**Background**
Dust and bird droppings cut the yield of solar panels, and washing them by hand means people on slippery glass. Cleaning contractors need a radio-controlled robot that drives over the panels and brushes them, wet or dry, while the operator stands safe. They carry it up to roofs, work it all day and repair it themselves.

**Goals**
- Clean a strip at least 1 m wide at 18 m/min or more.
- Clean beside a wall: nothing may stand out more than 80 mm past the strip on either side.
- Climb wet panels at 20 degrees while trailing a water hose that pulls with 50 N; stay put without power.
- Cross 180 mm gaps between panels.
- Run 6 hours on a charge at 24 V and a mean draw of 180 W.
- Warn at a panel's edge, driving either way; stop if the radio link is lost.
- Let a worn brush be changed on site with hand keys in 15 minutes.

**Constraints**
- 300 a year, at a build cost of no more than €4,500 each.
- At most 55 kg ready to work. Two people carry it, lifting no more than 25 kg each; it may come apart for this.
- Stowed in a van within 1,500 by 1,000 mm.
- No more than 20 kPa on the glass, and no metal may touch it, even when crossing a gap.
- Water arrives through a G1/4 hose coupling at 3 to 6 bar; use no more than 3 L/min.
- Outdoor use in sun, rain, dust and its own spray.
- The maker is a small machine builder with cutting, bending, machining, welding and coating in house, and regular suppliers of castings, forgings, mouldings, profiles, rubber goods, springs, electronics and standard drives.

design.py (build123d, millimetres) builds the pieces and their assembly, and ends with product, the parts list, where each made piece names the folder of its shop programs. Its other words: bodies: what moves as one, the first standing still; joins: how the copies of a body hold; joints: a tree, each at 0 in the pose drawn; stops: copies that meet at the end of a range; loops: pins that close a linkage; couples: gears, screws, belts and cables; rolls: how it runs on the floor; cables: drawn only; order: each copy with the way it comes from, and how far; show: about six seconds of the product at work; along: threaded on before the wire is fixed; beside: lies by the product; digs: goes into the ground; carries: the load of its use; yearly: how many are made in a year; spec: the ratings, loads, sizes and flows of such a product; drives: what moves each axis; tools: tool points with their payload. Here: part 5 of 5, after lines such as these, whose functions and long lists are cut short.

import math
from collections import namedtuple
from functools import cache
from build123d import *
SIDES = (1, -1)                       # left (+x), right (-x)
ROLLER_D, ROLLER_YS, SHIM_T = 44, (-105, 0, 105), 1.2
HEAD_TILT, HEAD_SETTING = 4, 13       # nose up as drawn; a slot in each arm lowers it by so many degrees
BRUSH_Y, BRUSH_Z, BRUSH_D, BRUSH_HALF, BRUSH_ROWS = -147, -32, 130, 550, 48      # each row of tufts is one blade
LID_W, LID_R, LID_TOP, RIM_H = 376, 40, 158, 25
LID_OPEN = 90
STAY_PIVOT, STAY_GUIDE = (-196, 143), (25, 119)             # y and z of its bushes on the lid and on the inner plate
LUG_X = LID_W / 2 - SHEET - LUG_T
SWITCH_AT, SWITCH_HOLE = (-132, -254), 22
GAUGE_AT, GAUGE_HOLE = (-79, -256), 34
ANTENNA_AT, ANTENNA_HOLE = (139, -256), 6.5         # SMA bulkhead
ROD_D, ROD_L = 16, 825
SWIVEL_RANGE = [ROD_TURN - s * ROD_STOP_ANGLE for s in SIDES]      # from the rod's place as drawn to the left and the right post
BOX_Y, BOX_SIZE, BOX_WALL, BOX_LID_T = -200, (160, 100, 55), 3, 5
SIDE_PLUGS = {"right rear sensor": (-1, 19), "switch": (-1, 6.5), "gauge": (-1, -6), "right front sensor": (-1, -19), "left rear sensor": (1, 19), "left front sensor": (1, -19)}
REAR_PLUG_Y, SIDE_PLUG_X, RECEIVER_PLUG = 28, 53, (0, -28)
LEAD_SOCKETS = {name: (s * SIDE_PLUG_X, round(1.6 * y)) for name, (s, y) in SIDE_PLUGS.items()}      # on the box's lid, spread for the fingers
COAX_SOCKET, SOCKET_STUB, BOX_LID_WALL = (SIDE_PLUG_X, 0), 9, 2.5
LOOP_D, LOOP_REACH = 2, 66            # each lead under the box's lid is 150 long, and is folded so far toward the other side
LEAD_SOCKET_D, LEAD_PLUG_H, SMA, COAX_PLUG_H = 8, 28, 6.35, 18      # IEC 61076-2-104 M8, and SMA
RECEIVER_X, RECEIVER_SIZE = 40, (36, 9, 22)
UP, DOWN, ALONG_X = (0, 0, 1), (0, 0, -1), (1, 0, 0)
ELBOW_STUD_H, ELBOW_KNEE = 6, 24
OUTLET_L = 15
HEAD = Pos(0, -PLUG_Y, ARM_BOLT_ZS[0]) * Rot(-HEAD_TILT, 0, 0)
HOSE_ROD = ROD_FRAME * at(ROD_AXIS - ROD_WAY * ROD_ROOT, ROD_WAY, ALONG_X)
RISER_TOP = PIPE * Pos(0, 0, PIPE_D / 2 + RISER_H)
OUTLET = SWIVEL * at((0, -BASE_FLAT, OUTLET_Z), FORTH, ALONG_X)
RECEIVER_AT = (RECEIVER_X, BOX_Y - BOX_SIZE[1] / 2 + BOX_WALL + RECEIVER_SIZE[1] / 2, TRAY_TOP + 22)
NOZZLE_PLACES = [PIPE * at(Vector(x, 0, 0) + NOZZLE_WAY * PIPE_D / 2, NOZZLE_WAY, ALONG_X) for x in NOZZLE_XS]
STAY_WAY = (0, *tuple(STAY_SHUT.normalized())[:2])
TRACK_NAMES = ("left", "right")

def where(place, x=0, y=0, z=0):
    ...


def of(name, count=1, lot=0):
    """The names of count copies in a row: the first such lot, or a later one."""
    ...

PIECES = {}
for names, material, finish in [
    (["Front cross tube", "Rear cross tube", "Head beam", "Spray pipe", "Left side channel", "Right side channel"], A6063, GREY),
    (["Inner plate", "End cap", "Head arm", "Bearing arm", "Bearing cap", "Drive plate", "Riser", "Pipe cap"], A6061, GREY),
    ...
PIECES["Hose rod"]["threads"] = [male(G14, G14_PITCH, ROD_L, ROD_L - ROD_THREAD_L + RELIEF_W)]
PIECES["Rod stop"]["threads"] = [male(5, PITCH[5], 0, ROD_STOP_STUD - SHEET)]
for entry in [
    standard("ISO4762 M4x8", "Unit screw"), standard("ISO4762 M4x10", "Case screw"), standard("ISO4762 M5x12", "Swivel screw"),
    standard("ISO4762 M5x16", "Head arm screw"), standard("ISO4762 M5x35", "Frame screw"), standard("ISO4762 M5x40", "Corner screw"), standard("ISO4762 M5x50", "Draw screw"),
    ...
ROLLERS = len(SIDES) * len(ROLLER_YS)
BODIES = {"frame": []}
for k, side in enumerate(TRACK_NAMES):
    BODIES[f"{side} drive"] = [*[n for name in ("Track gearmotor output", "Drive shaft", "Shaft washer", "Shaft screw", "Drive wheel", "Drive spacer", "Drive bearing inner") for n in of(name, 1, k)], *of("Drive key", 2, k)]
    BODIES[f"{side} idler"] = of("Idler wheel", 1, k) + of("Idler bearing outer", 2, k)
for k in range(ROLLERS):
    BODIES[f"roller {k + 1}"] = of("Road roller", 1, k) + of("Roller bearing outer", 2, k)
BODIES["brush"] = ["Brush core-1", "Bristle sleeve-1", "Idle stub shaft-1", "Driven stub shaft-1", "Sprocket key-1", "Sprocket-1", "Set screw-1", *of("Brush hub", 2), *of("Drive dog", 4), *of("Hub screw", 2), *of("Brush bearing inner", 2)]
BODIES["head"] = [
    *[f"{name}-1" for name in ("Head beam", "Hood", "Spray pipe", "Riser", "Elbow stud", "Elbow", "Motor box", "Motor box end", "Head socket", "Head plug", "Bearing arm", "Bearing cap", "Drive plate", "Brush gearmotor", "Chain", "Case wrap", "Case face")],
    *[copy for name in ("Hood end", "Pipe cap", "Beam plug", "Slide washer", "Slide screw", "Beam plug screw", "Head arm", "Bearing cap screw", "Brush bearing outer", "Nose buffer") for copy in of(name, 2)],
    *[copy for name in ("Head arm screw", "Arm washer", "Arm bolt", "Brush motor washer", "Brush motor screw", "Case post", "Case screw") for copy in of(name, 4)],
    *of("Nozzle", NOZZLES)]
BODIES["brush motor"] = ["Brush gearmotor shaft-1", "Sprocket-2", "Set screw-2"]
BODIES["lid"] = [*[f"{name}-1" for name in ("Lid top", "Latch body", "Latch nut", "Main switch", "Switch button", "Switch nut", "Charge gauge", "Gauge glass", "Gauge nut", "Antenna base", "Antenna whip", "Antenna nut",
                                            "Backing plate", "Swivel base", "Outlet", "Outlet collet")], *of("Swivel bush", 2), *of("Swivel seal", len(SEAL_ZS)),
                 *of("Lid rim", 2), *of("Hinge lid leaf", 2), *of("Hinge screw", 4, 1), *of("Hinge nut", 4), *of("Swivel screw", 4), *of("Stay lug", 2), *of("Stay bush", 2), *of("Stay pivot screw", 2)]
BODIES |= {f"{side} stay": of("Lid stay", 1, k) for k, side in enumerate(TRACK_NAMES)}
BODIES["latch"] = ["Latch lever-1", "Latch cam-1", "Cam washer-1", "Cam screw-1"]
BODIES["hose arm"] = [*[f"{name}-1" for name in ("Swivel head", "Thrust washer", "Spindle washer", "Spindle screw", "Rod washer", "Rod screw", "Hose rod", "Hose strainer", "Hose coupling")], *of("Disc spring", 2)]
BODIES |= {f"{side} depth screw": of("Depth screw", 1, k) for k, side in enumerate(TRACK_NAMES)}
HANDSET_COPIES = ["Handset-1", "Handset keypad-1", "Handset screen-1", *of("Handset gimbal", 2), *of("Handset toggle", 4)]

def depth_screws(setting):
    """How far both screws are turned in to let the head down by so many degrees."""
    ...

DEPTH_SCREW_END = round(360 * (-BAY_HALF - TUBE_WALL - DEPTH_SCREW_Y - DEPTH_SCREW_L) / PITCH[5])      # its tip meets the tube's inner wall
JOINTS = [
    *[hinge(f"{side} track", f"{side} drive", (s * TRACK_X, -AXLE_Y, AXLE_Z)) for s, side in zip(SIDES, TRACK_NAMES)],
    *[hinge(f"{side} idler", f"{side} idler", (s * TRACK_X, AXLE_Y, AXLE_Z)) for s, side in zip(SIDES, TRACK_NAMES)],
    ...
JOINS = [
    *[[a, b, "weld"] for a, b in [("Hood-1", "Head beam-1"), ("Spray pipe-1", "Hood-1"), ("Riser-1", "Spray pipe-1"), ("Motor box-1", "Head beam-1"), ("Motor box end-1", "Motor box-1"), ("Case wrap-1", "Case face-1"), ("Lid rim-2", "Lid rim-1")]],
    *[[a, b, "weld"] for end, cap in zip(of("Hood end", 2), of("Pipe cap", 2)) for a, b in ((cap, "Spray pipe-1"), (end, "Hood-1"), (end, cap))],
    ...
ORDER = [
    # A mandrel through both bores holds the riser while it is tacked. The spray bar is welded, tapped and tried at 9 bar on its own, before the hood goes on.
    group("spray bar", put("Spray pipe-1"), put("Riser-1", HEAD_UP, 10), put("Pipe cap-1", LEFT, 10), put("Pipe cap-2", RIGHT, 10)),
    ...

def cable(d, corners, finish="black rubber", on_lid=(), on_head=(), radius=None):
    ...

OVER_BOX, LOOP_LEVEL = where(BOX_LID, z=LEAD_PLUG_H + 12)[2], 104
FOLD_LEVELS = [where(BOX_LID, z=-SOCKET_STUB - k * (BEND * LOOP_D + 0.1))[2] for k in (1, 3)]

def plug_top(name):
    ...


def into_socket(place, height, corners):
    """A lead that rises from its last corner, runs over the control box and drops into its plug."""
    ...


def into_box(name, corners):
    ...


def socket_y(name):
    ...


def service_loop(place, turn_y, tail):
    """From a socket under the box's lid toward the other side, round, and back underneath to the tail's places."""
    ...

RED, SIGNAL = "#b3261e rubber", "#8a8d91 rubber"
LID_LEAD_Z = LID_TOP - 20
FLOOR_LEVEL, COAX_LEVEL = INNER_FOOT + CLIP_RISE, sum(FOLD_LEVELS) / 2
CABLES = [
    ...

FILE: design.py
    cable(3, into_box("switch", [(-104, -150, LOOP_LEVEL), (-104, socket_y("switch"), LOOP_LEVEL)]), RED,
          on_lid=[(SWITCH_AT[0], SWITCH_AT[1] + SWITCH_HOLE / 2, LID_LEAD_Z), (SWITCH_AT[0], SWITCH_AT[1] + 25, LID_LEAD_Z)]),
    cable(3, into_box("gauge", [(-97, -150, LOOP_LEVEL), (-97, socket_y("gauge"), LOOP_LEVEL)]), SIGNAL,
          on_lid=[(GAUGE_AT[0], GAUGE_AT[1] + GAUGE_HOLE / 2, LID_LEAD_Z), (GAUGE_AT[0], GAUGE_AT[1] + 30, LID_LEAD_Z)]),
    cable(2, into_socket(COAX_SOCKET, COAX_PLUG_H, [(97, -150, LOOP_LEVEL), (97, BOX_Y + COAX_SOCKET[1], LOOP_LEVEL)]),
          on_lid=[(*ANTENNA_AT, LID_TOP - 12), (*ANTENNA_AT, LID_LEAD_Z - 2), (ANTENNA_AT[0], ANTENNA_AT[1] + 20, LID_LEAD_Z - 2)]),
    *[cable(LOOP_D, service_loop(LEAD_SOCKETS[name], y if s < 0 else 0.6 * y, [(s * SIDE_PLUG_X, BOX_Y + y, z) for z in (FOLD_LEVELS[1], plug_top(name))]), SIGNAL) for name, (s, y) in SIDE_PLUGS.items()],
    cable(LOOP_D, service_loop(COAX_SOCKET, 0, [(10, BOX_Y, FOLD_LEVELS[1]), (24, BOX_Y, COAX_LEVEL), (RECEIVER_X, BOX_Y, COAX_LEVEL), (RECEIVER_X, RECEIVER_AT[1] + RECEIVER_SIZE[1] / 2, COAX_LEVEL)])),
    cable(2, [(RECEIVER_PLUG[0], BOX_Y + RECEIVER_PLUG[1], plug_top("receiver")), (RECEIVER_PLUG[0], BOX_Y + RECEIVER_PLUG[1], 60), (12, RECEIVER_AT[1], 60), (RECEIVER_X - RECEIVER_SIZE[0] / 2, RECEIVER_AT[1], 60)], SIGNAL),
]

TRACK_RPM, BRUSH_RPM = 62, 368
STROKE, WORKING_TILT = 600, 6
HOSE_PULL, HALF_WEIGHT, WATER_BAR = 50, 240, 6


def cleaning(distance, brush_turns, swivel, seconds):
    rollers = {f"roller {k + 1}": round(360 * distance / (math.pi * ROLLER_D)) for k in range(ROLLERS)}
    return {"move": {"roll": distance, "brush": 360 * brush_turns, "swivel": swivel, **rollers}, "seconds": seconds, "steady": True}


product = {
    "name": "Solar panel cleaning robot",
    "yearly": 300,
    "pieces": PIECES,
    "bodies": BODIES,
    "joins": JOINS,
    "joints": JOINTS,
    "stops": [*[{"joint": "head", "at": end, "between": ["Head arm-1", "Head bolt-2"]} for end in (0, HEAD_SETTING)],
              *[{"joint": f"{side} depth screw", "at": end, "between": [*of("Depth screw", 1, k), other]} for k, side in enumerate(TRACK_NAMES) for end, other in ((0, "Head beam-1"), (DEPTH_SCREW_END, "Front cross tube-1"))],
              *[{"joint": "swivel", "at": end, "between": ["Hose rod-1", stop]} for end, stop in zip(SWIVEL_RANGE, of("Rod stop", 2))],
              {"joint": "lid", "at": 0, "between": ["Lid rim-1", "Lid gasket-1"]}, {"joint": "lid", "at": LID_OPEN, "between": ["Lid stay-1", "Stay bush-3"]}],
    "loops": [{"type": "slot", "between": [f"{side} stay", "frame"], "at": [s * LUG_X, *STAY_GUIDE], "axis": list(ALONG_X), "along": list(STAY_WAY)} for s, side in zip(SIDES, TRACK_NAMES)],
    "couples": [
        *[{"follows": f"{side} idler", "drive": f"{side} track", "between": of("Idler wheel", 1, k) + of("Drive wheel", 1, k), "belt": f"Track-{k + 1}"} for k, side in enumerate(TRACK_NAMES)],
        {"follows": "brush motor", "drive": "brush", "between": ["Sprocket-2", "Sprocket-1"], "belt": "Chain-1"},
    ],
    "drives": [
        *[{"joint": f"{side} track", "by": of("Track gearmotor", 1, k) + of("Track gearmotor output", 1, k), "rated": 12, "peak": 25, "speed": 6 * TRACK_RPM} for k, side in enumerate(TRACK_NAMES)],
        {"joint": "brush", "by": ["Brush gearmotor-1", "Brush gearmotor shaft-1"], "rated": 3.3, "peak": 7, "speed": 6 * BRUSH_RPM},
    ],
    "tools": [{"on": "Brush core-1", "at": where(HEAD, 0, BRUSH_Y, BRUSH_Z), "payload_kg": 0}],      # it lifts nothing; its load is the hose
    "rolls": {"along": [0, -1, 0], "wheels": [[f"{side} {joint}", f"{wheel}-{k + 1}"] for k, side in enumerate(TRACK_NAMES) for joint, wheel in (("track", "Drive wheel"), ("idler", "Idler wheel"))]},
    "carries": [{"on": ["Hose coupling-1"], "newtons": HOSE_PULL}],      # the hose hanging over a roof's edge
    "digs": ["Bristle sleeve-1"],
    "cables": CABLES,
    "order": ORDER,
    "beside": HANDSET_COPIES,
    "show": [
        {"move": {"head": WORKING_TILT, **depth_screws(WORKING_TILT)}, "seconds": 0.5}, cleaning(STROKE, 12, 24, 2), cleaning(0, 24, -16, 2),
        {"move": {"latch": 90, "swivel": 0, "head": 0, **depth_screws(0)}, "seconds": 0.5}, {"move": {"lid": LID_OPEN}, "seconds": 1}, {"move": {"lid": 0}, "seconds": 0.8}, {"move": {"latch": 0}, "seconds": 0.3},
    ],
    "spec": {
        "grams": 48500 + 450,
        "volts": 24, "watts": 180, "run_hours": 6,
        "mates": [["Hose rod-1", "G1/4"], ["Riser-1", "G1/4"], ["Swivel base-1", "G1/4"]],
        "loads": [*[{"on": handle, "newtons": HALF_WEIGHT, "way": list(UP)} for handle in of("Handle", 2)], {"in": "Spray pipe-1", "bar": WATER_BAR}, {"in": "Hose rod-1", "bar": WATER_BAR}],
        # There is one water way. The short 12 mm tube from the swivel's outlet to the elbow on the hood is pushed in on site and not drawn, so it is listed in two halves
        "flows": [
            {"of": "water", "bar": WATER_BAR, "in": where(HOSE_ROD, z=ROD_L + 20), "out": where(OUTLET, z=OUTLET_L), "bore": 4},
            {"of": "water", "bar": WATER_BAR, "in": where(RISER_TOP, 0, 28, ELBOW_STUD_H + ELBOW_KNEE), "out": where(NOZZLE_PLACES[0], z=7), "bore": 4},
        ],
    },
}
